**AC servo motor, 28 N·m**

**Who it is for**
- Builders of machine tools and packaging machines, who buy through drive dealers.
- Their axes index and reverse all day. Dealers stock one version and swap it on site, so the drive must recognise a new motor and its feedback offset by itself.

**Performance**
- 28 N·m at standstill without a fan; 102 N·m peak
- 4,500 rpm at most; most work is below 2,000 rpm
- Rotor inertia at most 0.02 kg·m²
- Runs from a 480 V three-phase drive, with resolver feedback
- No holding brake

**Loads and life**
- 2,000 N radial load at the middle of the shaft end
- Bearing life of 15,000 h at 2,000 rpm under that load

**Fit**
- Centring spigot 130 j6, at most 5 mm high; four M12 bolts on a 215 mm circle, put in from the motor side
- Plain shaft end 32 k6 x 58 mm for clamping hubs, with an M12 centre thread
- At most 500 mm long with the shaft, and 40 kg
- Fits a 240 mm square pocket centred on the shaft; on one side the connections may reach 180 mm from the axis
- Takes the customers' existing cables: keyed bayonet power plug (three phases, earth, two signal contacts), pointing to the shaft end, and 12-pole M23 feedback plug

**Environment and safety**
- IP65 against coolant; 40 °C ambient
- Class F insulation, with a winding overtemperature signal
- Exposed metal earthed
- A lifting point, and provision for a fan added later

**Making and cost**
- 2,000 a year, middle-priced: cost matters, but after reliability.
- The maker is a small motor works. Its winders lay coils by hand; there is no automatic winding line.
- Tooling must pay back on a few thousand motors.

---

**What the torque asks of the air gap**

I choose magnets on the rotor: an induction rotor would make heat inside, where a sealed motor without a fan sheds it worst. The rotor is 116.4 mm over its bandage and the core is 150 mm long. At 28 N·m the shear in the gap is 28 / (2π × 0.0582² × 0.15) = 8.8 kPa, modest enough for natural cooling. At 102 N·m it is 32 kPa, for short times.

Two other proportions at the same shear lose. A 90 mm rotor needs a core of 150 × (116.4/90)² = 251 mm, which makes the motor 540 mm long against a limit of 500. A 130 mm rotor is shorter, but inertia at equal torque grows with diameter squared: 0.018 × (130/116.4)² = 0.0225 kg·m², above the limit of 0.02.

**A winding that hands can lay**

The stator has 36 slots and the rotor 8 poles. Each of the 36 coils has six turns of six 0.75 mm wires, laid through a 3 mm slot mouth. Twelve coils in series make a phase. The insulation is 0.25 mm class F polyester laminate: a liner, a separator between coil sides and a wedge. Three thermistor beads, one in each phase, give the overtemperature signal.

The winding gives about 130 V per 1,000 rpm. At 4,500 rpm that is 585 V, more than the drive has, so the drive must weaken the field there. Five turns would still give 488 V and would raise the standstill current from 21.9 to 26 A crest. I keep six, because most work is below 2,000 rpm.

**Magnets that stay on and cog less**

Each pole has two magnets side by side, in three rows: 48 N38UH blocks, 4 mm thick. Slots and poles repeat every 5°, so each row is turned 1.67° from the next. Punched ribs locate the magnets, glue holds them, and a 0.7 mm glass bandage goes round them. At 4,500 rpm a 27.5 g magnet pulls outward with 0.0275 × 471² × 0.0555 = 340 N. Sixteen in a row put 860 N of hoop tension into 50 x 0.7 mm of bandage, or 25 MPa, even without the glue.

Eight holes in the rotor sheets remove about 2 kg. Without them the inertia would be near 0.021 kg·m², over the limit. Aluminium end plates stop the magnets and take the balancing screws.

**A housing that leaves the bolts free**

The four bolts stand 76 mm from both centre planes, so a closed 192 mm square body would bury them. The housing is a 6063 extrusion with an open channel at each corner. The channel's root has a radius of 11 mm about the bolt's axis, so an 18 mm M12 head passes with 2 mm to spare. A cast housing would need a large cored mould; one extrusion die gives the channels and ribs along the whole 275 mm.

**Holding the stator when the aluminium is hot**

The stator is shrunk in, with 0.30 mm of interference at most and 0.235 mm at least on 165 mm. With the housing at 126 °C, the aluminium outgrows the steel by 165 × 11.5×10⁻⁶ × 106 = 0.20 mm. About 0.03 mm remains, which I estimate holds 1,000 N·m. The heat run must confirm that the housing is no hotter than 126 °C when the thermistors in the winding trip at 145 °C: if the housing itself reached 145 °C, nothing would remain. A fit of 0.1 mm would come loose. At 150 °C the bore opens by 0.49 mm, so the core drops in against its stop.

**Shaft end, bearings and seal**

The bearings stand 272 mm apart, and the radial load acts 49 mm ahead of the front one. That bearing carries 2,000 × 321/272 = 2,360 N, or 2,430 N with its share of the rotor's weight. A 6208, rated about 30.7 kN, lasts (30.7/2.43)³ = 2,016 million turns, or 16,800 h at 2,000 rpm. A 6207, at 27 kN or less, gives under 11,500 h.

The front bearing is clamped. The rear 6206 floats against two wave washers with about 220 N, because over an 80 °C rise the housing outgrows the shaft by about 0.25 mm between bearings.

The C45 shaft sees 2,000 N × 28 mm = 56 N·m at its front shoulder, which is 17 MPa in bending; 102 N·m adds 16 MPa in shear. Tripled for the sharp corner, they combine to 98 MPa, against a fatigue limit of about 250 MPa.

The seal runs on a C45 collar, to be hardened and ground, which also holds the bearing's inner ring. The seal lies 1 mm behind the shaft's shoulder, in a recess of the spigot, so a hub touches only turning steel. Its main lip faces the coolant.

**Feedback behind its own cover**

The resolver sits behind the rear bearing, under a separate cover, so it can be set or changed without disturbing the rotor. A small board there stores the motor's data and the resolver offset for the drive. A moulded guard carries the board and keeps leads off the turning nut. The cover is a slice of extrusion with its screw holes already in it.

**Power leads and earth**

The connection box stands on the side, over a window behind the stator core, so the window does not cut the shrink seat. A box on the rear shield would lengthen the motor and take the leads through a joint that service opens. A rubber sleeve lines the window. The box bears on the housing metal to metal, with its gasket in a groove. An earth screw goes through its floor into the housing, and a braid earths the lid, which its gasket lifts off the box.

**Tooling for 2,000 a year**

The flange, rear shield and connection box are gravity die cast in A356, since they have thick, machined sections. The two thin lids are pressure die cast in A380 and need little machining. The 600,000 stator and 600,000 rotor sheets a year justify progressive dies. The clamp plate and rotor end plates are laser cut, the latter then bored, and need no tool. Bearings, magnets, seal, resolver, sockets, wedges and separators are bought.

**Building and servicing**

The wound stator is shrunk in first. The box goes on and its leads are latched into the power socket while the housing's rear is open. The balanced rotor, already carrying the flange, is guided in by a fixture, because its magnets pull sideways. The rear shield, resolver, guard, board, cover and lid follow. Notches at both cover joints take a screwdriver, clear of the O-rings. Changing the front bearing means drawing the rotor with the same fixture. The stator comes out only with heat.

**Check against the brief**

- 28 N·m without a fan: to be tested. Copper loss is 3 × 15.5² × 0.24 = 173 W cold, and more when hot.
- 102 N·m peak: to be tested, magnets hot. The 99 A crest is 70 A rms, above the power socket's 50 A: its maker must allow such moments, or the buyer a larger plug.
- 4,500 rpm: short runs only, with field weakening. Full rated torque ends near 3,300 rpm. The buyer has yet to accept that. A drive trip at full speed puts 585 × √2 = 827 V on the DC link, which must bear it, or the winding needs fewer turns.
- 480 V drive and resolver: met, within that speed limit.
- Inertia: met, 0.018 kg·m².
- Radial load: met, by the stresses above.
- Bearing life: met by calculation, 16,800 h, with a 6208 rated 30.7 kN. The margin is thin: a make rated below 29.6 kN falls short of 15,000 h, so the purchase must state the rating. The sealed grease may age sooner in a hot motor; to be tested.
- Spigot, bolts and shaft end: met; the spigot is 4 mm high, against 5. Plugs: kinds and poles match; keying and pin order must be checked on a customer's cable.
- Length: met, 439 mm.
- Mass: met, 35 kg by design; the pieces add up to about 36 kg, against 40 kg.
- Pocket: met. The lifting eye reaches 105 mm of 120 from the axis and the box 163 mm of 180.
- IP65: to be tested. O-rings are squeezed by a fifth.
- Class F and 40 °C ambient: the insulation is class F; temperatures to be tested. The board may reach about 100 °C, so it needs 125 °C components: missed for its two JST PH headers, which are rated 85 °C. Both headers and their plugs must give way to a type rated 125 °C, which may change the board's layout.
- Overtemperature signal: met, three beads on the power socket's signal pins. Motor data: stored, but I²C's 400 pF allow only a few metres of cable; the board needs a line driver suited to the drive.
- Earthing: continuity of the covers besides the box lid is to be tested. Nothing connects the glued rating plate, but it needs no earth: the earthed housing lies between it and every live part.
- Lifting point: met, with one M8 eye, for which DIN 580 allows 95 kg at 45°, against 36 kg. It stands off the axis, so the motor hangs tilted, and in one bolt channel, so a long key to that bolt needs the eye out.
- Later fan: met, with four M6 threads at the rear.
- No brake: met; the shaft turns freely without power.
- Hand winding: a trial must show it, as the wires fill 71% of the lined slot.
- Cost and tooling payback: not costed; tool and piece quotes are needed before release.

I have not yet put the new headers and the line driver into the model below. They hold up its release: a failed header can cost the drive its feedback, and without the line driver a long cable can keep it from reading the motor's data.

design.py (build123d, millimetres) builds the pieces and their assembly, and ends with product, the parts list, where each made piece names the folder of its shop programs. Its other words: bodies: what moves as one, the first standing still; joins: how the copies of a body hold; joints: a tree, each at 0 in the pose drawn; flexible: thin and springy; cables: drawn only; order: each copy with the way it comes from, and how far; show: about six seconds of the product at work; in_place: wound, tied or threaded where it sits; yearly: how many are made in a year; spec: the ratings, loads, sizes and flows of such a product; drives: what moves each axis; tolerances: datums, sizes and fits that matter, by piece. Part 1 of 2:

FILE: design.py
"""Permanent-magnet AC servo motor, frame 112: 28 N m at standstill, 4500 rpm at most, resolver feedback, IP65.

Round pieces are built about their own Z, which is the shaft's axis and points to the rear.
Their +X is the side of the connection box, their +Y the side of the rating plate.
"Stations" are distances behind the mounting face.
"""
from math import atan2, cos, degrees, dist, radians, sin, tan

from build123d import *


# ---------------------------------------------------------------- frame and fits
FRAME = 192
LEAD_IN = 1                    # chamfer on registers and bores
EDGE = 0.5                     # broken edge
DRAFT = 2                      # degrees, on cast walls
REGISTER_D, REGISTER_L = 166, 10          # both shields in the housing
REGISTER_PLAY = 0.08
CORD, GROOVE_DEPTH, GROOVE_W = 2.5, 2, 3.4    # O-rings, squeezed by a fifth
GROOVE_LAND = 2                # from a shoulder to its O-ring groove
TIE_ACROSS, TIE_OUT = 58, 78   # shield screws, beside the corner channels
TIE_D, TIE_L, TIE_CLEAR = 8, 25, 9
DOWEL_AT, DOWEL_D, DOWEL_L, DOWEL_IN = (73, -50), 4, 12, 7    # clocks each shield
DOWEL_HOLE = 4.3
TAP_DRILL = {3: 2.5, 4: 3.3, 5: 4.2, 6: 5, 8: 6.8, 12: 10.2}
PITCH = {3: 0.5, 4: 0.7, 5: 0.8, 6: 1, 8: 1.25, 12: 1.75}
DRILL_POINT = 140
M5_CLEAR = 5.5
LOCK_WASHER = (8.1, 12.7, 2)   # DIN 7980
SAFETY_WASHERS = {4: (4.3, 7, 0.5), 5: (5.3, 9, 0.6), 16: (17, 24, 1.3)}    # serrated, type S, pressed flat
WASHER = (5.3, 10, 1)          # ISO 7089
SLEEVE_SQUEEZE, SLEEVE_COLLAR = 0.3, 1.5    # rubber lead-through sleeve

FLANGE_T, FLANGE_CORNER_D, FLANGE_DRAFT = 17, 246, 1.2
SPIGOT_D, SPIGOT_H = 130, 4
SPIGOT_BORE, SEAL_AT = 120, -1            # the spigot is a ring: its floor and the seal lie behind the shaft's shoulder, clear of any hub
MOUNT_PCD, MOUNT_D, MOUNT_SPOT_D, MOUNT_SPOT = 215, 14, 20, 0.5
TIE_SINK_D, TIE_SINK = 14, 10.5           # counterbores in the mounting face
FLANGE_HUB_D, FLANGE_RECESS_D = 106, 154
FLANGE_POCKETS, FLANGE_RIB, FLANGE_FLOOR = 6, 6, 8
CAST_R, ROOT_R, DIE_R = 2.5, 1.5, 0.6     # blends on gravity castings, at their bosses, and on die castings and mouldings
SEAL_BORE, SEAL_D, SEAL_W = 48, 62, 8     # DIN 3760 shaft seal
SEAL_BACK_D, SEAL_PRESS = 56, 0.25
FRONT_BEARING = (40, 80, 18)              # 6208, the fixed bearing
FRONT_BEARING_AT, FRONT_RELIEF_D = 10, 71
FRONT_BEARING_END = FRONT_BEARING_AT + FRONT_BEARING[2]
CLAMP_NIP = 0.2                           # the outer ring stands this far proud of the hub, and may be 0.12 narrow
CLAMP_D, CLAMP_BORE, CLAMP_T = 106, 72, 4
CLAMP_PCD, CLAMP_SCREWS, CLAMP_TAP = 92, 6, 13

# ---------------------------------------------------------------- housing
HOUSING_L = 275
HOUSING_END = FLANGE_T + HOUSING_L
RIBBED_W, CHANNEL_R = 130, 11
RIB_GROOVES = ((36, 2.5), (47.5, 6), (56.5, 6))   # from the middle of a face, depth
RIB_GROOVE_W, RIB_R = 4.5, 1
EXTRUDED_BORE = 161                       # stays as the stator's stop
STATOR_STOP = 6
SHRINK = 0.3                              # the stator's largest interference; the loosest fit is still tight when the thermistors trip
DOWEL_PRESS = 0.02
TIE_TAP = 19
EYE_AT, EYE_UP, EYE_TURN, EYE_TAP, EYE_SPOT_D = 175, 83.5, 31, 18, 24
EYE_WASHER = (8.4, 23, 4)                 # DIN 6340
EYE_RING_D, EYE_WIRE, EYE_COLLAR_D, EYE_SHANK = 36, 8.5, 20, 20     # like DIN 580 M8, with a long shank
PLATE_AT, PLATE_L, PLATE_W, PLATE_T, PLATE_R = 67, 78, 42, 0.5, 1

# ---------------------------------------------------------------- stator: 36 slots, two-layer lap winding in star
SHEET, SHEETS = 0.5, 300                  # in each core; their varnish insulates them from each other
CORE_AT, CORE_L = 55, SHEET * SHEETS
CORE_END = CORE_AT + CORE_L
STATOR_D, STATOR_BORE = 165, 118
SLOTS, TOOTH_W = 36, 5.2
SLOT_PITCH = 360 / SLOTS
SLOT_MOUTH, SLOT_LIP, SLOT_TOP, SLOT_BOTTOM, SLOT_R = 3, 60.2, 61, 74, 1
SLOT_TURNS = [(i + 0.5) * SLOT_PITCH for i in range(SLOTS)]
# liners, separators and wedges are of class F polyester laminate (DMD, 155 C): film between two resin-saturated fleeces
FILM_T, FILM_PLAY, FILM_OUT = 0.25, 0.02, 3       # they stand out of the core at both ends
LINER_R, FOLD_R = 0.75, 0.4               # inside the liner's folds, and the others'
WEDGE_AT, WEDGE_LEG = 60.55, 3.8          # the wedge lies on the tooth tips, and its legs lap the liner by 3.3
SEPARATOR_AT, SEPARATOR_LEG = 67.7, 3.3   # caps the outer layer
# 6 turns a coil, 72 a phase: 130 V at 1000 rpm, 0.24 ohm; 72 wires of 0.83 over the enamel fill 71% of the lined slot (n d^2 / A)
COIL_SPAN = 4                             # slots
LAYERS = ((WEDGE_AT + FILM_T + FILM_PLAY, SEPARATOR_AT - FILM_PLAY),      # radii of the two coil sides in a slot
          (SEPARATOR_AT + FILM_T + FILM_PLAY, SLOT_BOTTOM - FILM_T - 2 * FILM_PLAY))
HEAD_STRAIGHT, HEAD_RISE, HEAD_BEND = 4.5, 14, 3
HEAD_W, HEAD_T, NOSE_W, BUNDLE_R = 8.5, 5.75, 5.4, 0.75
HEAD_LAYERS = (62.8, 70.7)                # inner radii of the two layers in the heads
NOSE_AT = HEAD_STRAIGHT + HEAD_RISE
NOSE_RADIUS = (sum(HEAD_LAYERS) + HEAD_T) / 2
NOSE_H = NOSE_RADIUS - HEAD_LAYERS[0]
PAPER_AT, PAPER_W = HEAD_STRAIGHT + HEAD_BEND, 10     # phase paper between the layers of a head
BAND_W, BAND_T = 6, 0.4
SENSOR, SENSOR_COILS = (8, 2, 4), (29, 30, 31)    # one bead in each phase

# ---------------------------------------------------------------- rotor: 8 poles of two magnets, 0.8 running gap, 0.018 kg m2
POLES, SEATS, MAGNET_ROWS = 8, 16, 3
SEAT_R, MAGNET_T, MAGNET_W = 53.5, 4, 20
MAGNET_EDGE, SEAT_PLAY, SEAT_RIB_D = 0.3, 0.15, 110.8   # punched ribs locate the magnets
SEAT_TURNS = [(i + 0.5) * 360 / SEATS for i in range(SEATS)]
ROW_PITCH, ROW_GAP = CORE_L / MAGNET_ROWS, 0.2
ROW_SKEW = SLOT_PITCH / 2 / MAGNET_ROWS   # the rows are staggered over one cogging pitch, so each magnet also ends at the next row's ribs
MAGNET_L = ROW_PITCH - ROW_GAP
BANDAGE_T = 0.7
ROTOR_BORE, ROTOR_PRESS = 46, 0.05        # shrunk on: 55 MPa, which holds 2700 N m
VENT_IN, VENT_OUT, VENT_W, VENT_R = 30, 51, 22, 3       # lightening holes, one under each pole
END_PLATE_D, END_PLATE_T, END_PLATE_PRESS = 115, 8, 0.12    # shrunk on at 180 C; the loosest fit is still tight when the thermistors trip
END_PLATE_BORE = ROTOR_BORE + ROTOR_PRESS - END_PLATE_PRESS
BALANCE_PCD, BALANCE_HOLES, BALANCE_D, BALANCE_L = 96, 12, 6, 6

# ---------------------------------------------------------------- rear shield; heights from the housing's rear face
SHIELD_D, SHIELD_T, EAR_R = 186, 7.5, 7
HUB_TOP, SHIELD_TOP = 16, 24
SHIELD_HUB_D, SHIELD_RECESS_D, SHIELD_RIB, SHIELD_RIB_H = 73, 154, 9, 6
REAR_BEARING = (30, 62, 16)               # 6206, the floating bearing
REAR_BEARING_AT, FLOAT_PLAY = -9, 0.03
REAR_BEARING_END = REAR_BEARING_AT + REAR_BEARING[2]
WAVE_D, WAVE_BORE, WAVE_T, WAVES, WAVE_ROOM = 61, 51, 0.5, 4, 2.8    # the pair is pressed in by 1.2 and gives about 220 N
WAVE_PRESS = 0.2                          # drawn into the bearing that they load
SHIELD_BORE = 46
BLOWER_D = 6                              # threads for the optional blower

# ---------------------------------------------------------------- resolver (size 21), guard and memory board
RESOLVER_D, RESOLVER_SEAT = 52.4, 13
RESOLVER_COIL_D, RESOLVER_BORE, RESOLVER_ROTOR_D, RESOLVER_SHAFT_D = 44, 34, 33.2, 17
RESOLVER_L, RESOLVER_NOSE = 24, 2         # both halves are this long; the stator's winding stands this far ahead of its seat
RESOLVER_SETBACK = 0.25                   # cold, the rotor lies this far behind its stator; the preload and the warm housing bring them in line
RESOLVER_ROTOR_AT = RESOLVER_SEAT - RESOLVER_NOSE + RESOLVER_SETBACK
RESOLVER_PCD, RESOLVER_TAP = 60.4, 8.5
RESOLVER_NIP = 0.3                        # the stator stands this far proud of the shield, so that its clamps bear on it
RESOLVER_WASHER = (4.3, 12, 1)            # ISO 7093
GUARD_D, GUARD_H, GUARD_WALL, GUARD_CONE = 60, 27, 2, 8
GUARD_PCD, GUARD_EAR_W, GUARD_EAR_T, GUARD_TAP = 80, 12, 2.5, 7.5
GUARD_NOTCH_W, GUARD_NOTCH_H = 14, 11
POST_PCD, POST_D, POST_H, POST_HOLE = 38, 6.5, 9, 2.3
BOARD_SIDE, BOARD_T, BOARD_R, BOARD_HOLE = 50, 1.6, 4, 3.2
BOARD_AT = HOUSING_END + SHIELD_TOP + GUARD_H + POST_H
HEADER_PITCH, HEADER_DEPTH, HEADER_H, HEADER_ROW = 2, 9.6, 4.8, 18.5    # JST PH, side entry; its pins lie HEADER_ROW from the middle
HEADERS = {"J1": (10, 0, -5), "J2": (6, -90, -8)}   # poles, the way its mouth faces, offset along that edge

# ---------------------------------------------------------------- feedback cover and end lid
COVER_D, COVER_L, COVER_BORE, COVER_EXTRUDED_BORE = 110, 63, 102, 100.6
LOBE_X, LOBE_Y, LOBE_R = 45, 33.5, 4.2
LOBE_HOLE = 4.8                           # ISO 273 coarse for M4, as the holes are extruded and cast
COVER_AT = HOUSING_END + HUB_TOP
COVER_SPIGOT = SHIELD_TOP - HUB_TOP
COVER_SCREW_L, COVER_TAP = 80, 15.5
LID_AT = COVER_AT + COVER_L
LID_T, LID_CROWN_D, LID_CROWN_H, LID_WALL = 3, 94, 5, 2.5
LID_RIBS, LID_RIB_W, LID_RIB_D = 24, 2, 104
LID_SPIGOT_BORE = 93.5
SIGNAL_TURN, SIGNAL_AT, PAD_R, PAD_W = -17, 32, 57.5, 29    # the feedback socket stands on a flat of the cover, away from the phases
SIGNAL_THREAD, SIGNAL_D, SIGNAL_L = 16, 23, 20              # M23 socket
PRY_TURNS, PRY_D, PRY_IN, PRY_H = (15, -125), 10, 2.5, 1.5  # notches for a screwdriver at both joints, outside the O-rings

# ---------------------------------------------------------------- shaft (end 32 k6 x 58, DIN 332 centre with M12)
SHAFT_D, SHAFT_TIP, SHAFT_SHOULDER = 32.01, -60, -2
CENTRE_D, CENTRE_TAP = 12, 28
COLLAR_BORE, COLLAR_PRESS, BEARING_PRESS = 39, 0.04, 0.015
STACK_FROM, STACK_TO = CORE_AT - END_PLATE_T, CORE_END + END_PLATE_T
CORE_SEAT_D = ROTOR_BORE + ROTOR_PRESS
THREAD_RELIEF = 3.15
CIRCLIP = (28.6, 36, 1.5)                 # DIN 471 for 30
CIRCLIP_GROOVE_W = 1.6
RESOLVER_END = HOUSING_END + RESOLVER_ROTOR_AT + RESOLVER_L
TAIL_D, TAIL_L, FINE_PITCH = 16, 11, 1.5
TAIL_AT = RESOLVER_END - 3
SHAFT_STEPS = (                           # diameter, station where it ends
    (SHAFT_D, SHAFT_SHOULDER),
    (COLLAR_BORE + COLLAR_PRESS, FRONT_BEARING_AT - EDGE),
    (FRONT_BEARING[0] + BEARING_PRESS, FRONT_BEARING_END),
    (51, STACK_FROM),
    (CORE_SEAT_D, STACK_TO + 2),
    (37, HOUSING_END + REAR_BEARING_AT),
    (REAR_BEARING[0] + BEARING_PRESS, HOUSING_END + RESOLVER_ROTOR_AT),
    (RESOLVER_SHAFT_D - 0.02, TAIL_AT),
    (TAIL_D, RESOLVER_END + TAIL_L),
)
SHAFT_END = SHAFT_STEPS[-1][1]
SHAFT_GROOVES = (                         # root diameter, station, width
    (CIRCLIP[0], HOUSING_END + REAR_BEARING_END, CIRCLIP_GROOVE_W),
    (TAIL_D - 2.4, TAIL_AT, THREAD_RELIEF),
)

# ---------------------------------------------------------------- connection box; X runs to the rear from its front face, Z up from its base
BOX_AT, BOX_L, BOX_W, BOX_H, BOX_SLOPE = 210, 70, 56, 66, 40
BOX_FOOT_W, BOX_CHEEK, BOX_R = 48, 42, 4
BOX_ROOM_W, BOX_END_WALL, BOX_FLOOR = 34, 7, 4
GASKET_T, GASKET_GAP = 1, 0.8             # squeezed by a fifth
BASE_SEAL, BASE_GASKET_W, BASE_GROOVE_W = (59, 37, 6), 4, 6   # middle line of the gasket; it lies in a groove, so the box bears on bare metal
WINDOW_AT, WINDOW_D, WINDOW_SLEEVE = 44, 18, (14, 21, 18)     # the sleeve's bore, collar and length
BOX_SCREWS = [(x, y) for x in (16, 56) for y in (-10, 10)]
BOX_TAP = 9
EARTH_AT, EARTH_BOSS_D, EARTH_SEAT = (26, 0), 12, 5           # the earth screw goes through a faced boss into the housing
LUG_T, LUG_REACH, LUG_H = 1, 8, 10        # angled ring terminals
POWER_AT, POWER_THREAD, POWER_D, POWER_L = (0, 44), 25, 44, 31
RAMP_LEAD, RAMP_RISE, RAMP_W, RAMP_DEPTH, RAMP_TURN = 36, 7.5, 3.5, 1.8, 45    # the power socket's bayonet
SOCKET_TAIL = 12
JOINT_L = BOX_L / cos(radians(BOX_SLOPE))
CAP_T, CAP_WALL, CAP_DOME_W, CAP_DRAFT = 6, 3, 44, 3
CAP_DOME = ((13, CAP_T), (47, 33), (63, 33), (86, CAP_T))     # along the joint, above it
CAP_SCREW_ROW = 22.3
CAP_SCREWS = [(u, v) for u in (17, 64) for v in (-CAP_SCREW_ROW, CAP_SCREW_ROW)]
CAP_TAP, CAP_SINK_D, SCOOP_D = 11, 9, 10
CAP_KEY_AT, CAP_KEY_D, CAP_KEY_H = (40, CAP_SCREW_ROW), 3.8, 4.5    # a cast peg on one side, so that the lid seats one way round only
CAP_EARTH_AT, CAP_EARTH_SEAT, CAP_EARTH_D, CAP_EARTH_TAP = (55, 0), 17, 10, 11    # boss for the lid's earth strap
LID_GASKET, LID_GASKET_OPENING, LID_GASKET_HOLE = (JOINT_L - 2, BOX_W - 0.6), (JOINT_L - 22, BOX_ROOM_W - 2), 4.2


# ================================================================ shared sketches and features
def polar(radius, count, start=0):
    return [(radius * cos(radians(start + i * 360 / count)), radius * sin(radians(start + i * 360 / count))) for i in range(count)]


def mirrored(x, y):
    return [(x, y), (-x, y), (-x, -y), (x, -y)]


REAR_TIES = mirrored(TIE_ACROSS, TIE_OUT)
SPARE_EARS = mirrored(TIE_OUT, TIE_ACROSS)
FRONT_TIES = REAR_TIES + SPARE_EARS
MOUNT_HOLES = polar(MOUNT_PCD / 2, 4, 45)
CLAMP_HOLES = polar(CLAMP_PCD / 2, CLAMP_SCREWS)
LOBES = mirrored(LOBE_X, LOBE_Y)
RESOLVER_CLAMPS = polar(RESOLVER_PCD / 2, 3)
GUARD_SCREWS = polar(GUARD_PCD / 2, 3, 60)
POSTS = polar(POST_PCD / 2, 3, 60)
BALANCE_PLACES = polar(BALANCE_PCD / 2, BALANCE_HOLES)
PRY_PLACES = [polar((COVER_D + PRY_D) / 2 - PRY_IN, 1, turn)[0] for turn in PRY_TURNS]


def outline(points, plane=Plane.XY):
    """A face through (a, b) points; a third number breaks that corner: a chamfer if positive, a radius if negative."""
    with BuildSketch(plane) as sketch:
        with BuildLine():
            Polyline([p[:2] for p in points], close=True)
        make_face()
        for a, b, size in (p for p in points if len(p) == 3):
            corner = sketch.vertices().sort_by_distance((a, b, 0))[0]
            chamfer(corner, size) if size > 0 else fillet(corner, -size)
    return sketch.sketch


def half_section(points):
    """The (radius, height) section of a round piece, to be revolved about Z."""
    return outline(points, Plane.XZ)


def drill_depth(d, thread):
    """How deep the full tap drill goes for a blind thread."""
    return thread + 2.5 * PITCH[d]


def blind_hole(d, depth, core=None, core_depth=None):
    """A hole from the origin down -Z, with its pilot hole and the drill's point."""
    core, core_depth = core or d, core_depth or depth
    step = [(d / 2, -depth), (core / 2, -depth)] if core < d else []
    with BuildPart() as hole:
        revolve(half_section([(0, 0), (d / 2, 0), *step, (core / 2, -core_depth), (0, -core_depth - core / 2 / tan(radians(DRILL_POINT / 2)))]), Axis.Z)
    return hole.part


def tapped_hole(d, thread):
    return blind_hole(d, thread, TAP_DRILL[d], drill_depth(d, thread))


def facing(point, way):
    """Where a hole or a screw stands: on point, with way pointing out of the work."""
    return Location(Plane(origin=point, z_dir=way))


def sealed_spigot(d, shoulder, end):
    """Section points of a spigot, from its shoulder past its O-ring groove to its chamfered end."""
    r, way = (d - REGISTER_PLAY) / 2, 1 if end > shoulder else -1
    near, far, root = shoulder + way * GROOVE_LAND, shoulder + way * (GROOVE_LAND + GROOVE_W), d / 2 - GROOVE_DEPTH
    return [(r, shoulder), (r, near), (root, near), (root, far), (r, far), (r, end, LEAD_IN)]


def roots(part, height):
    """The edges at which bosses rise from the level face at this height."""
    level = part.faces().filter_by(Plane.XY).filter_by_position(Axis.Z, height - 0.01, height + 0.01)
    return [edge for face in level for wire in face.inner_wires() for edge in wire.edges()]


def lean(height, angle=DRAFT):
    return height * tan(radians(angle))


def ring(bore, d, height, edge=0):
    with BuildPart() as part:
        with BuildSketch():
            Circle(d / 2)
            Circle(bore / 2, mode=Mode.SUBTRACT)
        extrude(amount=height)
        if edge:
            chamfer(part.edges().filter_by(GeomType.CIRCLE), edge)
    return part.part


def housing_profile():
    """The extruded section: four flat panels, three ribs on each side of them, and a channel in each corner."""
    with BuildSketch() as sketch:
        Rectangle(FRAME, RIBBED_W)
        Rectangle(RIBBED_W, FRAME)
        fillet(sketch.vertices().sort_by_distance((0, 0, 0))[:4], CHANNEL_R)
        for start, depth in RIB_GROOVES:
            with PolarLocations(FRAME / 2, 4):
                with GridLocations(0, 2 * start + RIB_GROOVE_W, 1, 2):
                    Rectangle(2 * depth, RIB_GROOVE_W, mode=Mode.SUBTRACT)
        fillet([v for v in sketch.vertices() if max(abs(v.X), abs(v.Y)) > FRAME / 2 - CHANNEL_R], RIB_R)
        Circle(EXTRUDED_BORE / 2, mode=Mode.SUBTRACT)
    return sketch.sketch


def flange_outline(height):
    with BuildSketch(Plane.XY.offset(height)) as sketch:
        Rectangle(FRAME, FRAME)
        Circle(FLANGE_CORNER_D / 2, mode=Mode.INTERSECT)
        fillet(sketch.vertices(), CAST_R)
    return sketch.sketch


def shield_outline(height):
    """A disc with two ears at each corner, which follow the housing's channels."""
    with BuildSketch(Plane.XY.offset(height)) as sketch:
        RectangleRounded(RIBBED_W, 2 * (TIE_OUT + EAR_R), EAR_R)
        RectangleRounded(2 * (TIE_OUT + EAR_R), RIBBED_W, EAR_R)
        fillet(sketch.vertices().sort_by_distance((0, 0, 0))[:4], CHANNEL_R)
        Circle(SHIELD_D / 2)
        fillet([v for v in sketch.vertices() if abs(Vector(v).length - SHIELD_D / 2) < 0.01 and v.Y], CAST_R)
    return sketch.sketch


def lobed_outline(height=0):
    """A circle with four screw lobes, shared by the shield's hub, the cover and the end lid."""
    with BuildSketch(Plane.XY.offset(height)) as sketch:
        RectangleRounded(2 * (LOBE_X + LOBE_R), 2 * (LOBE_Y + LOBE_R), LOBE_R)
        Circle(COVER_D / 2)
        fillet([v for v in sketch.vertices() if abs(Vector(v).length - COVER_D / 2) < 0.01 and v.Y], CAST_R)
    return sketch.sketch


def cover_profile():
    """The extruded section: the lobed tube, with a flat for the feedback socket."""
    with BuildSketch() as sketch:
        add(lobed_outline())
        with PolarLocations(PAD_R / 2, 1, SIGNAL_TURN):
            RectangleRounded(PAD_R, PAD_W, RIB_R)
        Circle(COVER_EXTRUDED_BORE / 2, mode=Mode.SUBTRACT)
        with Locations(LOBES):
            Circle(LOBE_HOLE / 2, mode=Mode.SUBTRACT)
    return sketch.sketch


# ================================================================ housing and shields
def make_housing():
    r, seat, stop = REGISTER_D / 2, (STATOR_D - SHRINK) / 2, CORE_END - FLANGE_T
    side, start = FRAME / 2, CORE_AT - FLANGE_T
    with BuildPart() as housing:
        extrude(housing_profile(), HOUSING_L)
        # registers, stator seat and its stop
        revolve(half_section([(0, 0), (r + LEAD_IN, 0), (r, LEAD_IN), (r, start - 2), (seat, start), (seat, stop), (0, stop)]), Axis.Z, mode=Mode.SUBTRACT)
        revolve(half_section([(0, stop + STATOR_STOP), (r, stop + STATOR_STOP), (r, HOUSING_L - LEAD_IN), (r + LEAD_IN, HOUSING_L), (0, HOUSING_L)]), Axis.Z, mode=Mode.SUBTRACT)
        # shield screws and dowels
        with Locations([facing((*p, 0), (0, 0, -1)) for p in FRONT_TIES] + [facing((*p, HOUSING_L), (0, 0, 1)) for p in REAR_TIES]):
            add(tapped_hole(TIE_D, TIE_TAP), mode=Mode.SUBTRACT)
        with Locations(facing((*DOWEL_AT, 0), (0, 0, -1)), facing((*DOWEL_AT, HOUSING_L), (0, 0, 1))):
            add(blind_hole(DOWEL_D - DOWEL_PRESS, DOWEL_IN, DOWEL_D - 0.2, DOWEL_IN + 0.5), mode=Mode.SUBTRACT)
        # lead window, screws of the connection box and earth screw
        with BuildSketch(Plane.YZ.offset(side)):
            with Locations((0, BOX_AT + WINDOW_AT - FLANGE_T)):
                Circle(WINDOW_D / 2)
        extrude(amount=-(side - r + 3), mode=Mode.SUBTRACT)
        with Locations([facing((side, -y, BOX_AT + x - FLANGE_T), (1, 0, 0)) for x, y in (*BOX_SCREWS, EARTH_AT)]):
            add(tapped_hole(5, BOX_TAP), mode=Mode.SUBTRACT)
        # seat and thread of the lifting eye
        with Locations(facing((-RIBBED_W / 2, EYE_UP, EYE_AT - FLANGE_T), (-1, 0, 0))):
            Cylinder(EYE_SPOT_D / 2, CHANNEL_R, align=(Align.CENTER, Align.CENTER, Align.MIN), mode=Mode.SUBTRACT)
            add(tapped_hole(8, EYE_TAP), mode=Mode.SUBTRACT)
    return housing.part


FLANGE_HUB_TOP = FRONT_BEARING_END - CLAMP_NIP
FLANGE_REGISTER_END = FLANGE_T + REGISTER_L
FLANGE_RECESS_FLOOR = FLANGE_T + 1


def flange_hollows():
    """The cast recess between hub and register, and the pockets that leave six ribs in it."""
    hub, rim, top = FLANGE_HUB_D / 2, FLANGE_RECESS_D / 2, FLANGE_HUB_TOP + 3
    slope = lean(top - FLANGE_RECESS_FLOOR)
    with BuildPart() as pockets:
        with BuildSketch(Plane.XY.offset(FLANGE_RECESS_FLOOR)) as sectors:
            Circle(rim - CAST_R - 0.5)
            Circle(hub + CAST_R + 1, mode=Mode.SUBTRACT)
            with PolarLocations(rim, FLANGE_POCKETS):
                Rectangle(rim, FLANGE_RIB, mode=Mode.SUBTRACT)
            fillet(sectors.vertices(), 2 * CAST_R)
        extrude(amount=FLANGE_FLOOR - FLANGE_RECESS_FLOOR, taper=2 * DRAFT)
        fillet(pockets.edges().group_by(Axis.Z)[0], CAST_R)
        revolve(half_section([(hub, top), (hub + slope, FLANGE_RECESS_FLOOR, -CAST_R), (rim, FLANGE_RECESS_FLOOR, -CAST_R), (rim + slope, top)]), Axis.Z)
    return pockets.part


def make_front_flange():
    seat, seal, seal_back = FRONT_BEARING[1] / 2 + 0.005, SEAL_D / 2, SEAL_AT + SEAL_W
    middle = (FLANGE_HUB_D + FLANGE_RECESS_D) / 4
    with BuildPart() as flange:
        extrude(flange_outline(FLANGE_T), -FLANGE_T, taper=FLANGE_DRAFT)
        # spigot, register and bearing hub
        revolve(half_section([(0, 0), (0, -SPIGOT_H), (SPIGOT_D / 2, -SPIGOT_H, EDGE), (SPIGOT_D / 2, 0)]), Axis.Z)
        revolve(half_section([(0, FLANGE_T), *sealed_spigot(REGISTER_D, FLANGE_T, FLANGE_REGISTER_END), (middle, FLANGE_REGISTER_END), (middle, FLANGE_HUB_TOP), (0, FLANGE_HUB_TOP)]), Axis.Z)
        add(flange_hollows(), mode=Mode.SUBTRACT)
        # recess in the spigot, seal bore and bearing seat; the shoulder touches the outer ring only
        revolve(half_section([(0, -SPIGOT_H), (SPIGOT_BORE / 2 + EDGE, -SPIGOT_H), (SPIGOT_BORE / 2, EDGE - SPIGOT_H), (SPIGOT_BORE / 2, SEAL_AT),
                              (seal + LEAD_IN, SEAL_AT), (seal, SEAL_AT + LEAD_IN), (seal, seal_back), (SEAL_BACK_D / 2, seal_back),
                              (SEAL_BACK_D / 2, FRONT_BEARING_AT - 1), (FRONT_RELIEF_D / 2, FRONT_BEARING_AT - 1), (FRONT_RELIEF_D / 2, FRONT_BEARING_AT), (seat, FRONT_BEARING_AT),
                              (seat, FLANGE_HUB_TOP - LEAD_IN), (seat + LEAD_IN, FLANGE_HUB_TOP), (0, FLANGE_HUB_TOP)]), Axis.Z, mode=Mode.SUBTRACT)
        with Locations([(*p, FLANGE_T) for p in MOUNT_HOLES]):
            CounterBoreHole(MOUNT_D / 2, MOUNT_SPOT_D / 2, MOUNT_SPOT)
        with Locations([facing((*p, 0), (0, 0, -1)) for p in FRONT_TIES]):
            CounterBoreHole(TIE_CLEAR / 2, TIE_SINK_D / 2, TIE_SINK)
        with Locations([(*p, FLANGE_HUB_TOP) for p in CLAMP_HOLES]):
            add(tapped_hole(5, CLAMP_TAP), mode=Mode.SUBTRACT)
        with Locations((*DOWEL_AT, FLANGE_T)):
            add(blind_hole(DOWEL_HOLE, DOWEL_L - DOWEL_IN + 1), mode=Mode.SUBTRACT)
    return flange.part


def shield_hollows():
    """The cast recess on the inner side, less four ribs, which take the cover's threads."""
    hub, rim, mouth = SHIELD_HUB_D / 2, SHIELD_RECESS_D / 2, -REGISTER_L - 3
    slope = lean(-mouth)
    with BuildPart() as recess:
        revolve(half_section([(hub - slope, mouth), (hub, 0), (rim, 0), (rim + slope, mouth)]), Axis.Z)
        with BuildSketch():
            with Locations([Rot(0, 0, degrees(atan2(y, x))) * Pos((hub + rim) / 2, 0) for x, y in LOBES]):
                Rectangle(rim - hub + SHIELD_RIB, SHIELD_RIB)
        extrude(amount=-SHIELD_RIB_H, taper=2 * DRAFT, mode=Mode.SUBTRACT)
        fillet(recess.edges().group_by(Axis.Z)[-1], ROOT_R)
    return recess.part


def shield_plate(hub_top):
    """The outer side as cast: the eared plate and the hub that carries the cover."""
    with BuildPart() as plate:
        extrude(shield_outline(0), SHIELD_T, taper=DRAFT)
        extrude(lobed_outline(SHIELD_T), hub_top - SHIELD_T, taper=DRAFT)
        fillet(roots(plate, SHIELD_T), ROOT_R)
    return plate.part


def make_rear_shield():
    seat, resolver, floor = (REAR_BEARING[1] + FLOAT_PLAY) / 2, RESOLVER_D / 2 + 0.015, REAR_BEARING_END + WAVE_ROOM
    with BuildPart() as shield:
        add(shield_plate(HUB_TOP))
        # register for the housing, spigot for the cover
        revolve(half_section([(0, 0), *sealed_spigot(REGISTER_D, 0, -REGISTER_L), (0, -REGISTER_L)]), Axis.Z)
        revolve(half_section([(0, HUB_TOP), *sealed_spigot(COVER_BORE, HUB_TOP, SHIELD_TOP), (0, SHIELD_TOP)]), Axis.Z)
        add(shield_hollows(), mode=Mode.SUBTRACT)
        # bearing seat and resolver seat
        revolve(half_section([(0, -REGISTER_L), (seat + LEAD_IN, -REGISTER_L), (seat, LEAD_IN - REGISTER_L), (seat, floor), (SHIELD_BORE / 2, floor), (SHIELD_BORE / 2, RESOLVER_SEAT),
                              (resolver, RESOLVER_SEAT), (resolver, SHIELD_TOP - EDGE), (resolver + EDGE, SHIELD_TOP), (0, SHIELD_TOP)]), Axis.Z, mode=Mode.SUBTRACT)
        for places, d in ((REAR_TIES, TIE_CLEAR), (SPARE_EARS, BLOWER_D), ([DOWEL_AT], DOWEL_HOLE)):
            with Locations(places):
                Hole(d / 2)
        for places, height, d, thread in ((LOBES, HUB_TOP, 4, COVER_TAP), (RESOLVER_CLAMPS, SHIELD_TOP, 4, RESOLVER_TAP), (GUARD_SCREWS, SHIELD_TOP, 3, GUARD_TAP)):
            with Locations([(*p, height) for p in places]):
                add(tapped_hole(d, thread), mode=Mode.SUBTRACT)
    return shield.part


SIGNAL_SEAT = Rot(0, 0, SIGNAL_TURN) * facing((PAD_R, 0, SIGNAL_AT), (1, 0, 0))


def make_feedback_cover():
    r = COVER_BORE / 2
    with BuildPart() as cover:
        extrude(cover_profile(), COVER_L)
        revolve(half_section([(0, 0), (r + LEAD_IN, 0), (r, LEAD_IN), (r, COVER_L - LEAD_IN), (r + LEAD_IN, COVER_L), (0, COVER_L)]), Axis.Z, mode=Mode.SUBTRACT)
        # thread of the feedback socket
        with Locations(SIGNAL_SEAT):
            Hole(SIGNAL_THREAD / 2, SOCKET_TAIL)
        # pry notches
        with Locations([(*p, height) for p in PRY_PLACES for height in (0, COVER_L)]):
            Cylinder(PRY_D / 2, 2 * PRY_H, mode=Mode.SUBTRACT)
    return cover.part


def lid_hollow():
    r, mouth, top = LID_SPIGOT_BORE / 2, -COVER_SPIGOT - 2, LID_T + LID_CROWN_H - LID_WALL
    crown = LID_CROWN_D / 2 - LID_WALL
    with BuildPart() as hollow:
        revolve(half_section([(0, mouth), (r + lean(-mouth, 3), mouth), (r, 0, -2), (crown - 1, top, -1), (0, top)]), Axis.Z)
    return hollow.part


def lid_crown():
    """The outer side of the end lid: its rim, and the raised middle with its ring of small ribs."""
    r, top = LID_CROWN_D / 2, LID_T + LID_CROWN_H
    with BuildPart() as crown:
        extrude(lobed_outline(), LID_T, taper=DRAFT)
        revolve(half_section([(0, LID_T), (r + 1, LID_T), (r, top, -1), (0, top)]), Axis.Z)
        root = outline([(r - 2, -LID_RIB_W / 2), (LID_RIB_D / 2, -LID_RIB_W / 2), (LID_RIB_D / 2, LID_RIB_W / 2), (r - 2, LID_RIB_W / 2)], Plane.XY.offset(LID_T))
        tip = outline([(r - 2, -LID_RIB_W / 3), (r + 2, -LID_RIB_W / 3), (r + 2, LID_RIB_W / 3), (r - 2, LID_RIB_W / 3)], Plane.XY.offset(top - EDGE))
        rib = loft([root, tip], mode=Mode.PRIVATE)
        with PolarLocations(0, LID_RIBS):
            add(rib)
        fillet(roots(crown, LID_T), DIE_R)
    return crown.part


def make_end_lid():
    with BuildPart() as lid:
        add(lid_crown())
        revolve(half_section([(0, 0), *sealed_spigot(COVER_BORE, 0, -COVER_SPIGOT), (0, -COVER_SPIGOT)]), Axis.Z)
        add(lid_hollow(), mode=Mode.SUBTRACT)
        with Locations(LOBES):
            Hole(LOBE_HOLE / 2)
    return lid.part


def make_clamp_plate():
    with BuildPart() as plate:
        with BuildSketch():
            Circle(CLAMP_D / 2)
            Circle(CLAMP_BORE / 2, mode=Mode.SUBTRACT)
            with Locations(CLAMP_HOLES):
                Circle(M5_CLEAR / 2, mode=Mode.SUBTRACT)
        extrude(amount=CLAMP_T)
    return plate.part


def make_rating_plate():
    with BuildPart() as plate:
        with BuildSketch():
            RectangleRounded(PLATE_L, PLATE_W, PLATE_R)
        extrude(amount=PLATE_T)
    return plate.part


# ================================================================ stator
def slot_half_width(x):
    """Teeth have parallel sides, so a slot widens outward."""
    return x * tan(radians(SLOT_PITCH / 2)) - TOOTH_W / 2 / cos(radians(SLOT_PITCH / 2))


def slot_points():
    upper = [(STATOR_BORE / 2 - 1, SLOT_MOUTH / 2), (SLOT_LIP, SLOT_MOUTH / 2), (SLOT_TOP, slot_half_width(SLOT_TOP)), (SLOT_BOTTOM, slot_half_width(SLOT_BOTTOM), -SLOT_R)]
    return [(p[0], -p[1], *p[2:]) for p in upper] + upper[::-1]


def make_stator_lamination():
    with BuildPart() as sheet:
        with BuildSketch():
            Circle(STATOR_D / 2)
            Circle(STATOR_BORE / 2, mode=Mode.SUBTRACT)
            with PolarLocations(0, SLOTS, SLOT_TURNS[0]):
                add(outline(slot_points()), mode=Mode.SUBTRACT)
        extrude(amount=SHEET)
    return sheet.part


FILM_L, FILM_STEP = CORE_L + 2 * FILM_OUT, FILM_T + FILM_PLAY
LINER_FOLD = (SLOT_BOTTOM - FILM_PLAY, SLOT_TOP, FILM_PLAY, LINER_R)
WEDGE_FOLD = (WEDGE_AT, WEDGE_AT + WEDGE_LEG, FILM_PLAY + FILM_STEP, FOLD_R)
SEPARATOR_FOLD = (SEPARATOR_AT, SEPARATOR_AT + SEPARATOR_LEG, FILM_PLAY + FILM_STEP, FOLD_R)


def folded_film(web, tips, inset, radius):
    """A U for a slot that lies on X: the back of its web and the tips of its legs are at these radii, and its legs run inset from the teeth."""
    def side(depth):
        across, corner = (inset + depth) / cos(radians(SLOT_PITCH / 2)), web + (depth if tips > web else -depth)
        return [(tips, slot_half_width(tips) - across), (corner, slot_half_width(corner) - across, depth - radius - FILM_T)]
    upper = side(FILM_T)[::-1] + side(0)
    with BuildPart() as film:
        extrude(outline(upper + [(p[0], -p[1], *p[2:]) for p in upper[::-1]]), FILM_L, dir=(0, 0, 1))
    return film.part


def make_slot_liner():
    """Lines the slot up to the tooth tips."""
    return folded_film(*LINER_FOLD)


def make_slot_wedge():
    """Shuts the slot from inside the liner."""
    return folded_film(*WEDGE_FOLD)


def make_slot_separator():
    """Parts the two coil sides of a slot."""
    return folded_film(*SEPARATOR_FOLD)


def bundle(inner, outer, angle, height, width=None):
    """The section of a coil side: it fills its layer of the slot between the films, or has the given width."""
    a, b = (width / 2 if width else slot_half_width(x) - 2 * FILM_STEP - FILM_PLAY for x in (inner, outer))
    corners = [(inner, -a), (outer, -b), (outer, b), (inner, a)]
    return outline([(*p, -BUNDLE_R) for p in corners], Plane.XY.offset(height).rotated((0, 0, angle)))


def make_coil():
    """One lap coil, about the middle of the core: inner layer of one slot, outer layer of the fourth slot on.
    Its heads are taped against the neighbouring phase; wires and tape are one solid"""
    half, swing = CORE_L / 2, COIL_SPAN * SLOT_PITCH / 2
    with BuildPart() as coil:
        for layer, way, radius in zip(LAYERS, (-1, 1), HEAD_LAYERS):
            head = [(*layer, way * swing, half + HEAD_STRAIGHT, None),
                    (radius, radius + HEAD_T, way * (swing - HEAD_BEND), half + HEAD_STRAIGHT + HEAD_BEND, HEAD_W),
                    (radius, radius + HEAD_T, way * HEAD_BEND, half + NOSE_AT - HEAD_BEND, HEAD_W),
                    (radius, radius + HEAD_T, 0, half + NOSE_AT, NOSE_W)]
            rows = [(a, b, angle, -height, w) for a, b, angle, height, w in head[::-1]] + head
            loft([bundle(*row) for row in rows], ruled=True)
        for way in (-1, 1):
            revolve(bundle(HEAD_LAYERS[0], HEAD_LAYERS[0] + HEAD_T, 0, way * (half + NOSE_AT), NOSE_W), Axis((NOSE_RADIUS, 0, way * (half + NOSE_AT)), (0, way, 0)), 180)
    return coil.part


def head_band(layer, thickness, width):
    """A tape round one layer of a head."""
    bore = 2 * (Vector(HEAD_LAYERS[layer] + HEAD_T - BUNDLE_R, HEAD_W / 2 - BUNDLE_R).length + BUNDLE_R + FILM_PLAY)
    return ring(bore, bore + 2 * thickness, width)


def make_phase_paper():
    """Lies on the inner layer of a head, where the coils of all phases cross."""
    return head_band(0, FILM_T, PAPER_W)


def make_head_lacing():
    return head_band(1, BAND_T, BAND_W)


def make_thermistor():
    with BuildPart() as sensor:
        Box(*SENSOR)
        fillet(sensor.edges().filter_by(Axis.X), EDGE)
    return sensor.part


# ================================================================ rotor
def shaft_section(stock=None):
    """(radius, station) along the shaft's outside, with a lead-in on every seat; stock is what seats keep for grinding, by diameter."""
    sizes = [d for d, _ in SHAFT_STEPS]
    radii = [d / 2 + (stock or {}).get(d, 0) for d in sizes]
    points, start, thickest = [], SHAFT_TIP, sizes.index(max(sizes))
    for i, (d, end) in enumerate(SHAFT_STEPS):
        beside = [0, *radii, 0][i if i <= thickest else i + 2]
        size = min((LEAD_IN if d in (SHAFT_D, CORE_SEAT_D, TAIL_D) else EDGE) + radii[i] - d / 2, radii[i] - beside)
        if i <= thickest:
            points += [(radii[i] - size, start), (radii[i], start + size), (radii[i], end)]
        else:
            points += [(radii[i], start), (radii[i], end - size), (radii[i] - size, end)]
        start = end
    return [p for p, q in zip(points, [(0, 0), *points]) if dist(p, q) > 0.001]


def make_shaft():
    with BuildPart() as shaft:
        revolve(half_section([(0, SHAFT_TIP), *shaft_section(), (0, SHAFT_END)]), Axis.Z)
        # circlip groove and thread relief
        for root, station, width in SHAFT_GROOVES:
            with Locations((0, 0, station)):
                add(ring(root, ROTOR_BORE, width), mode=Mode.SUBTRACT)
        # centre holes, the front one tapped for drawing on a pulley
        with Locations(facing((0, 0, SHAFT_TIP), (0, 0, -1))):
            add(tapped_hole(CENTRE_D, CENTRE_TAP), mode=Mode.SUBTRACT)
            CounterSinkHole(CENTRE_D / 2, 7.5, depth=4, counter_sink_angle=60)
        with Locations((0, 0, SHAFT_END)):
            Cone(0, 2.5, 2.5 / tan(radians(30)), align=(Align.CENTER, Align.CENTER, Align.MAX), mode=Mode.SUBTRACT)
    return shaft.part


def make_collar():
    """Holds the front bearing's inner ring, and is the shaft seal's running face."""
    return ring(COLLAR_BORE, SEAL_BORE, FRONT_BEARING_AT - SHAFT_SHOULDER, LEAD_IN)


def vent_points():
    return [(VENT_IN, -VENT_W / 2, -VENT_R), (VENT_OUT, 0, -VENT_R), (VENT_IN, VENT_W / 2, -VENT_R)]


def seat_points():
    """The pocket of one magnet, between two ribs."""
    half = (MAGNET_W + SEAT_PLAY) / 2
    top = ((SEAT_RIB_D / 2) ** 2 - half ** 2) ** 0.5
    return [(top, -half), (SEAT_R, -half, -SHEET / 2), (SEAT_R, half, -SHEET / 2), (top, half)]


def make_rotor_lamination():
    with BuildPart() as sheet:
        with BuildSketch():
            Circle(SEAT_RIB_D / 2)
            Circle(ROTOR_BORE / 2, mode=Mode.SUBTRACT)
            with PolarLocations(0, SEATS, SEAT_TURNS[0]):
                add(outline([(SEAT_RIB_D, -(MAGNET_W + SEAT_PLAY) / 2), *seat_points()[1:3], (SEAT_RIB_D, (MAGNET_W + SEAT_PLAY) / 2)]), mode=Mode.SUBTRACT)
            with PolarLocations(0, POLES):
                add(outline(vent_points()), mode=Mode.SUBTRACT)
        extrude(amount=SHEET)
    return sheet.part


def make_rotor_end_plate():
    """Stops the magnets, and carries the balancing screws."""
    r = END_PLATE_BORE / 2
    with BuildPart() as plate:
        revolve(half_section([(r, 0, LEAD_IN), (END_PLATE_D / 2, 0), (END_PLATE_D / 2, END_PLATE_T), (r, END_PLATE_T)]), Axis.Z)
        with Locations(BALANCE_PLACES):
            Hole(BALANCE_D / 2)
    return plate.part


def make_magnet():
    """A loaf: flat on its seat, round toward the gap."""
    with BuildPart() as magnet:
        with BuildSketch() as section:
            with Locations((-SEAT_R, 0)):
                Circle(SEAT_R + MAGNET_T)
            Rectangle(2 * MAGNET_T, MAGNET_W, align=(Align.MIN, Align.CENTER), mode=Mode.INTERSECT)
            chamfer(section.vertices().group_by(Axis.X)[0], MAGNET_EDGE)
        extrude(amount=MAGNET_L)
    return magnet.part


def make_bandage():
    return ring(2 * (SEAT_R + MAGNET_T), 2 * (SEAT_R + MAGNET_T + BANDAGE_T), CORE_L)


def make_circlip():
    bore, d, thickness = CIRCLIP
    with BuildPart() as clip:
        with BuildSketch():
            Circle(d / 2)
            with Locations(mirrored(d / 2 - 1, 3.5)[::3]):
                Circle(2.4)
                Circle(1, mode=Mode.SUBTRACT)
            Circle(bore / 2, mode=Mode.SUBTRACT)
            Rectangle(d, 2.4, align=(Align.MIN, Align.CENTER), mode=Mode.SUBTRACT)
        extrude(amount=thickness)
    return clip.part


# ================================================================ bearings, seals and springs
def race_sizes(bore, d):
    """Radii of the inner ring's shoulder, the balls' path, the outer ring's shoulder and a ball."""
    return bore / 2 + 0.16 * (d - bore), (d + bore) / 4, d / 2 - 0.14 * (d - bore), 0.15 * (d - bore)


def bearing_inner(bore, d, width):
    inner, path, _, ball = race_sizes(bore, d)
    with BuildPart() as part:
        add(ring(bore, 2 * inner, width, LEAD_IN))
        with Locations((0, 0, width / 2)):
            Torus(path, ball + 0.03, mode=Mode.SUBTRACT)
    return part.part


def bearing_outer(bore, d, width):
    """The outer ring with its two seals; the row of balls is drawn as one ring"""
    inner, path, outer, ball = race_sizes(bore, d)
    lip, sunk = inner + 0.05, 0.6
    with BuildPart() as part:
        revolve(half_section([(lip, sunk), (outer, sunk), (outer, 0), (d / 2, 0, -LEAD_IN), (d / 2, width, -LEAD_IN), (outer, width), (outer, width - sunk), (lip, width - sunk),
                              (lip, width - sunk - 1), (outer, width - sunk - 1), (outer, sunk + 1), (lip, sunk + 1)]), Axis.Z)
        with Locations((0, 0, width / 2)):
            Torus(path, ball)
    return part.part


def make_front_bearing_inner():
    return bearing_inner(*FRONT_BEARING)


def make_front_bearing_outer():
    return bearing_outer(*FRONT_BEARING)


def make_rear_bearing_inner():
    return bearing_inner(*REAR_BEARING)


def make_rear_bearing_outer():
    return bearing_outer(*REAR_BEARING)


def make_shaft_seal():
    """Form AS: the sprung lip faces outward, where water or gear oil presses it on; grease fills the room between it and the second lip."""
    r, lip = (SEAL_D + SEAL_PRESS) / 2, SEAL_BORE / 2 - 0.2
    with BuildPart() as seal:
        revolve(half_section([(r - 2, 0), (r, 0), (r, SEAL_W, EDGE), (lip + 0.1, SEAL_W), (lip + 0.1, SEAL_W - 0.5), (lip + 1.4, SEAL_W - 1.5), (lip + 1.4, SEAL_W - 2.5),
                              (lip, 2.6), (lip, 2), (lip + 1, 1), (lip + 2.7, 1), (lip + 2.7, SEAL_W - 2), (r - 2, SEAL_W - 2)]), Axis.Z)
    return seal.part


def o_ring(bore):
    with BuildPart() as part:
        Torus((bore + CORD) / 2, CORD / 2)
    return part.part


def make_shield_o_ring():
    return o_ring(REGISTER_D - 2 * GROOVE_DEPTH)


def make_cover_o_ring():
    return o_ring(COVER_BORE - 2 * GROOVE_DEPTH)


def make_wave_washer():
    """One of two nested washers, as fitted."""
    rise, steps = WAVE_ROOM + WAVE_PRESS - 2 * WAVE_T, 12 * WAVES
    with BuildPart() as washer:
        rims = [Edge.make_spline([Vector(x, y, rise / 2 * (1 - cos(radians(WAVES * i * 360 / steps)))) for i, (x, y) in enumerate(polar(d / 2, steps))], periodic=True) for d in (WAVE_BORE, WAVE_D)]
        add(Solid.extrude(Face.make_surface_from_curves(*rims), Vector(0, 0, WAVE_T)))
    return washer.part


# ================================================================ feedback
def make_resolver_stator():
    body, bore, coil = SHIELD_TOP + RESOLVER_NIP - RESOLVER_SEAT, RESOLVER_BORE / 2, RESOLVER_COIL_D / 2
    front, rear = -RESOLVER_NOSE, RESOLVER_L - RESOLVER_NOSE
    with BuildPart() as stator:
        revolve(half_section([(bore, front), (coil, front, -1), (coil, 0), (RESOLVER_D / 2, 0, EDGE), (RESOLVER_D / 2, body), (coil, body), (coil, rear, -2), (bore, rear)]), Axis.Z)
    return stator.part


def make_resolver_rotor():
    return ring(RESOLVER_SHAFT_D, RESOLVER_ROTOR_D, RESOLVER_L, 0.3)


def guard_outside():
    """The guard before it is hollowed: a cone, three ears and three posts for the board."""
    with BuildPart() as guard:
        revolve(outline([(0, 0), (GUARD_D / 2, 0), (GUARD_D / 2 - lean(GUARD_H, GUARD_CONE), GUARD_H, -GUARD_WALL - 1), (0, GUARD_H)], Plane.YZ), Axis.Z)
        with BuildSketch():
            with PolarLocations(GUARD_PCD / 2 - GUARD_EAR_W / 2, 3, 60):
                RectangleRounded(2 * GUARD_EAR_W, GUARD_EAR_W, GUARD_EAR_W / 3)
        extrude(amount=GUARD_EAR_T, taper=DRAFT)
        with BuildSketch(Plane.XY.offset(GUARD_H)):
            with Locations(POSTS):
                Circle(POST_D / 2)
        extrude(amount=POST_H, taper=DRAFT)
        ear_roots = guard.edges().filter_by(GeomType.CIRCLE).filter_by_position(Axis.Z, GUARD_EAR_T - 0.01, GUARD_EAR_T + 0.01).filter_by(lambda e: e.radius > GUARD_EAR_W)
        fillet([*ear_roots, *roots(guard, GUARD_H)], DIE_R)
    return guard.part


def guard_hollow():
    """The room for the resolver, and notches over its clamps, through one of which its leads leave."""
    r, top = GUARD_D / 2 - GUARD_WALL, GUARD_H - GUARD_WALL
    with BuildPart() as hollow:
        revolve(outline([(0, 0), (r, 0), (r - lean(top, GUARD_CONE), top, -1), (0, top)], Plane.YZ), Axis.Z)
        with BuildSketch():
            with PolarLocations(GUARD_D / 2, 3):
                Rectangle(GUARD_EAR_W, GUARD_NOTCH_W)
        extrude(amount=GUARD_NOTCH_H, taper=2 * DRAFT)
    return hollow.part


def make_resolver_guard():
    with BuildPart() as guard:
        add(guard_outside())
        add(guard_hollow(), mode=Mode.SUBTRACT)
        with Locations(GUARD_SCREWS):
            Hole(3.4 / 2)
        with BuildSketch(Plane.XY.offset(GUARD_H + POST_H)):
            with Locations(POSTS):
                Circle(POST_HOLE / 2)
        extrude(amount=-POST_H, taper=0.7, mode=Mode.SUBTRACT)
    return guard.part


def make_memory_board():
    with BuildPart() as board:
        with BuildSketch():
            RectangleRounded(BOARD_SIDE, BOARD_SIDE, BOARD_R)
            with Locations(POSTS):
                Circle(BOARD_HOLE / 2, mode=Mode.SUBTRACT)
        extrude(amount=BOARD_T)
    return board.part

def header(poles):
    """A keyed side-entry header with its plug in it; the origin lies on the row of pins, the mouth faces +X."""
    width = (poles + 1) * HEADER_PITCH
    with BuildPart() as part:
        with Locations((-1.3, 0)):
            Box(HEADER_DEPTH - 2, width, HEADER_H, align=(Align.MIN, Align.CENTER, Align.MIN))
        with Locations((0, 0, 0.3)):
            Box(HEADER_DEPTH - 1.3, width - 0.6, HEADER_H - 0.6, align=(Align.MIN, Align.CENTER, Align.MIN))
        with Locations((2, 0, HEADER_H)):
            Box(HEADER_DEPTH - 5, width - 4, 0.5, align=(Align.MIN, Align.CENTER, Align.MAX), mode=Mode.SUBTRACT)
    return part.part


def make_feedback_header():
    return header(HEADERS["J1"][0])


def make_resolver_header():
    return header(HEADERS["J2"][0])


# ================================================================ connection box
JOINT = Plane(origin=(0, 0, BOX_H), x_dir=(cos(radians(BOX_SLOPE)), 0, -sin(radians(BOX_SLOPE))), z_dir=(sin(radians(BOX_SLOPE)), 0, cos(radians(BOX_SLOPE))))


def box_outside(stock=0):
    """The box as cast: a wedge with wide cheeks for the lid's screws, on a narrower foot."""
    top = BOX_H + 2 * stock + 1
    foot, cheeks = BOX_FOOT_W, BOX_W - 2 * lean(BOX_H, 1)
    with BuildPart() as box:
        with BuildSketch(Plane.XY.offset(-stock)):
            with Locations((BOX_L / 2 - BOX_R, 0)):
                RectangleRounded(BOX_L + 2 * BOX_R, cheeks, BOX_R)
        extrude(amount=top + stock, taper=-1)
        split(bisect_by=Plane(origin=(0, 0, BOX_CHEEK), z_dir=(1, 0, 1)), keep=Keep.TOP)
        with BuildSketch(Plane.XY.offset(-stock)):
            with Locations((BOX_L / 4, 0)):
                RectangleRounded(BOX_L, foot, BOX_R)
        extrude(amount=top + stock, taper=-1)
        under_cheeks = box.edges().filter_by(GeomType.LINE).filter_by(lambda e: abs(e.center().X + e.center().Z - BOX_CHEEK) < 0.01 and e.length > BOX_CHEEK)
        fillet(under_cheeks.filter_by(lambda e: 0 < abs(e.center().Y) - foot / 2 < 1), ROOT_R)
        split(bisect_by=JOINT.offset(stock), keep=Keep.BOTTOM)
        split(bisect_by=Plane(origin=(-stock, 0, 0), z_dir=(1, 0, lean(1, 1) if stock else 0)), keep=Keep.TOP)
    return box.part


def box_room(stock=0):
    """The room inside, less the earth boss."""
    with BuildPart() as room:
        with BuildSketch(Plane.XY.offset(BOX_H + 5)):
            with Locations((BOX_L / 2, 0)):
                RectangleRounded(BOX_L - 2 * BOX_END_WALL + 2, BOX_ROOM_W + 1, BOX_R + 1)
        extrude(amount=BOX_FLOOR - BOX_H - 5, taper=1)
        fillet(room.edges().group_by(Axis.Z)[0], 1.5)
        with BuildSketch(Plane.XY.offset(BOX_FLOOR)):
            with Locations(EARTH_AT):
                Circle(EARTH_BOSS_D / 2)
        extrude(amount=EARTH_SEAT + stock - BOX_FLOOR, taper=2 * DRAFT, mode=Mode.SUBTRACT)
    return room.part


def base_seal(width):
    """A frame of this width round the window and the screws."""
    length, across, r = BASE_SEAL
    with BuildSketch() as frame:
        with Locations((BOX_L / 2, 0)):
            RectangleRounded(length + width, across + width, r + width / 2)
            RectangleRounded(length - width, across - width, r - width / 2, mode=Mode.SUBTRACT)
    return frame.sketch


def make_connection_box():
    with BuildPart() as box:
        add(box_outside())
        add(box_room(), mode=Mode.SUBTRACT)
        # lead window, base screws and earth screw
        with BuildSketch():
            with Locations((WINDOW_AT, 0)):
                Circle(WINDOW_D / 2)
            with Locations(*BOX_SCREWS, EARTH_AT):
                Circle(M5_CLEAR / 2)
        extrude(amount=EARTH_SEAT + 1, mode=Mode.SUBTRACT)
        # groove of the base gasket
        extrude(base_seal(BASE_GROOVE_W), GASKET_GAP, mode=Mode.SUBTRACT)
        # socket thread
        with BuildSketch(Plane.YZ):
            with Locations(POWER_AT):
                Circle(POWER_THREAD / 2)
        extrude(amount=SOCKET_TAIL + 1, mode=Mode.SUBTRACT)
        # lid screws, and the hole for the lid's peg
        with Locations([JOINT.location * Pos(u, v) for u, v in CAP_SCREWS]):
            add(tapped_hole(4, CAP_TAP), mode=Mode.SUBTRACT)
        with Locations(JOINT.location * Pos(CAP_KEY_AT)):
            add(blind_hole(DOWEL_HOLE, CAP_KEY_H), mode=Mode.SUBTRACT)
    return box.part


def cap_dome(inset):
    """The lid's dome, or with the wall as inset the room under it."""
    (front, base), *_, (rear, _) = CAP_DOME
    with BuildSketch(Plane.XZ) as side:
        add(outline([(front - lean(base + 5, 5), -5), *CAP_DOME, (rear + lean(base + 5, 5), -5)]))
        if inset:
            offset(amount=-inset, kind=Kind.INTERSECTION)
            fillet(side.vertices().filter_by_position(Axis.Y, 0, CAP_T + 1), CAP_WALL)
        fillet(side.vertices().group_by(Axis.Y)[-1], CAP_WALL + 1 - inset)
    with BuildPart() as dome:
        extrude(side.sketch, BOX_W, both=True)
        with BuildSketch():
            Rectangle(3 * JOINT_L, CAP_DOME_W - 2 * inset)
        extrude(amount=BOX_H, taper=CAP_DRAFT, mode=Mode.INTERSECT)
        flanks = dome.faces().sort_by(Axis.Y)
        fillet([e for f in (flanks[0], flanks[-1]) for e in f.edges() if e.center().Z > CAP_T + 1], 3 if not inset else 0.8)
    return dome.part


def cap_hollow(stock=0):
    """The room under the dome, less the walls of the scoops and the earth boss."""
    with BuildPart() as hollow:
        add(cap_dome(CAP_WALL))
        with Locations([(u, v, 0) for u, v in CAP_SCREWS]):
            Cone(SCOOP_D / 2 + 2, SCOOP_D / 2 + 2 + lean(BOX_CHEEK, CAP_DRAFT), BOX_CHEEK, align=(Align.CENTER, Align.CENTER, Align.MIN), mode=Mode.SUBTRACT)
        with BuildSketch(Plane.XY.offset(CAP_EARTH_SEAT - stock)):
            with Locations(CAP_EARTH_AT):
                Circle(CAP_EARTH_D / 2)
        extrude(amount=BOX_CHEEK, taper=-CAP_DRAFT, mode=Mode.SUBTRACT)
        fillet(roots(hollow, CAP_DOME[1][1] - CAP_WALL), DIE_R)
    return hollow.part


def cap_casting(stock=0):
    """The lid as cast; stock is what the earth boss keeps for facing."""
    with BuildPart() as lid:
        # flange, bevelled so that it ends flush with the box's top and back
        extrude(outline([(1, 0), (JOINT_L - 1, 0), (JOINT_L - 1.2, 1.5), (CAP_DOME[-1][0] + 1, CAP_T), (CAP_T + 1.5, CAP_T), (1.2, 1.5)], Plane.XZ), BOX_W, both=True)
        with BuildSketch():
            with Locations((JOINT_L / 2, 0)):
                RectangleRounded(JOINT_L, BOX_W, BOX_R)
        extrude(amount=CAP_T, taper=DRAFT, mode=Mode.INTERSECT)
        add(cap_dome(0))
        fillet(roots(lid, CAP_T), DIE_R)
        add(cap_hollow(stock), mode=Mode.SUBTRACT)
        # scoops and countersinks for the screws
        with Locations([(u, v, CAP_T) for u, v in CAP_SCREWS]):
            Cone(SCOOP_D / 2, SCOOP_D / 2 + lean(BOX_CHEEK, CAP_DRAFT), BOX_CHEEK, align=(Align.CENTER, Align.CENTER, Align.MIN), mode=Mode.SUBTRACT)
            CounterSinkHole(4.5 / 2, CAP_SINK_D / 2, counter_sink_angle=90)
        # peg
        with BuildSketch():
            with Locations(CAP_KEY_AT):
                Circle(CAP_KEY_D / 2)
        extrude(amount=-CAP_KEY_H, taper=2 * CAP_DRAFT)
    return lid.part


def make_box_lid():
    with BuildPart() as lid:
        add(cap_casting())
        with Locations(facing((*CAP_EARTH_AT, CAP_EARTH_SEAT), (0, 0, -1))):
            add(tapped_hole(5, CAP_EARTH_TAP), mode=Mode.SUBTRACT)
    return lid.part


def make_base_gasket():
    with BuildPart() as gasket:
        extrude(base_seal(BASE_GASKET_W), GASKET_T)
    return gasket.part
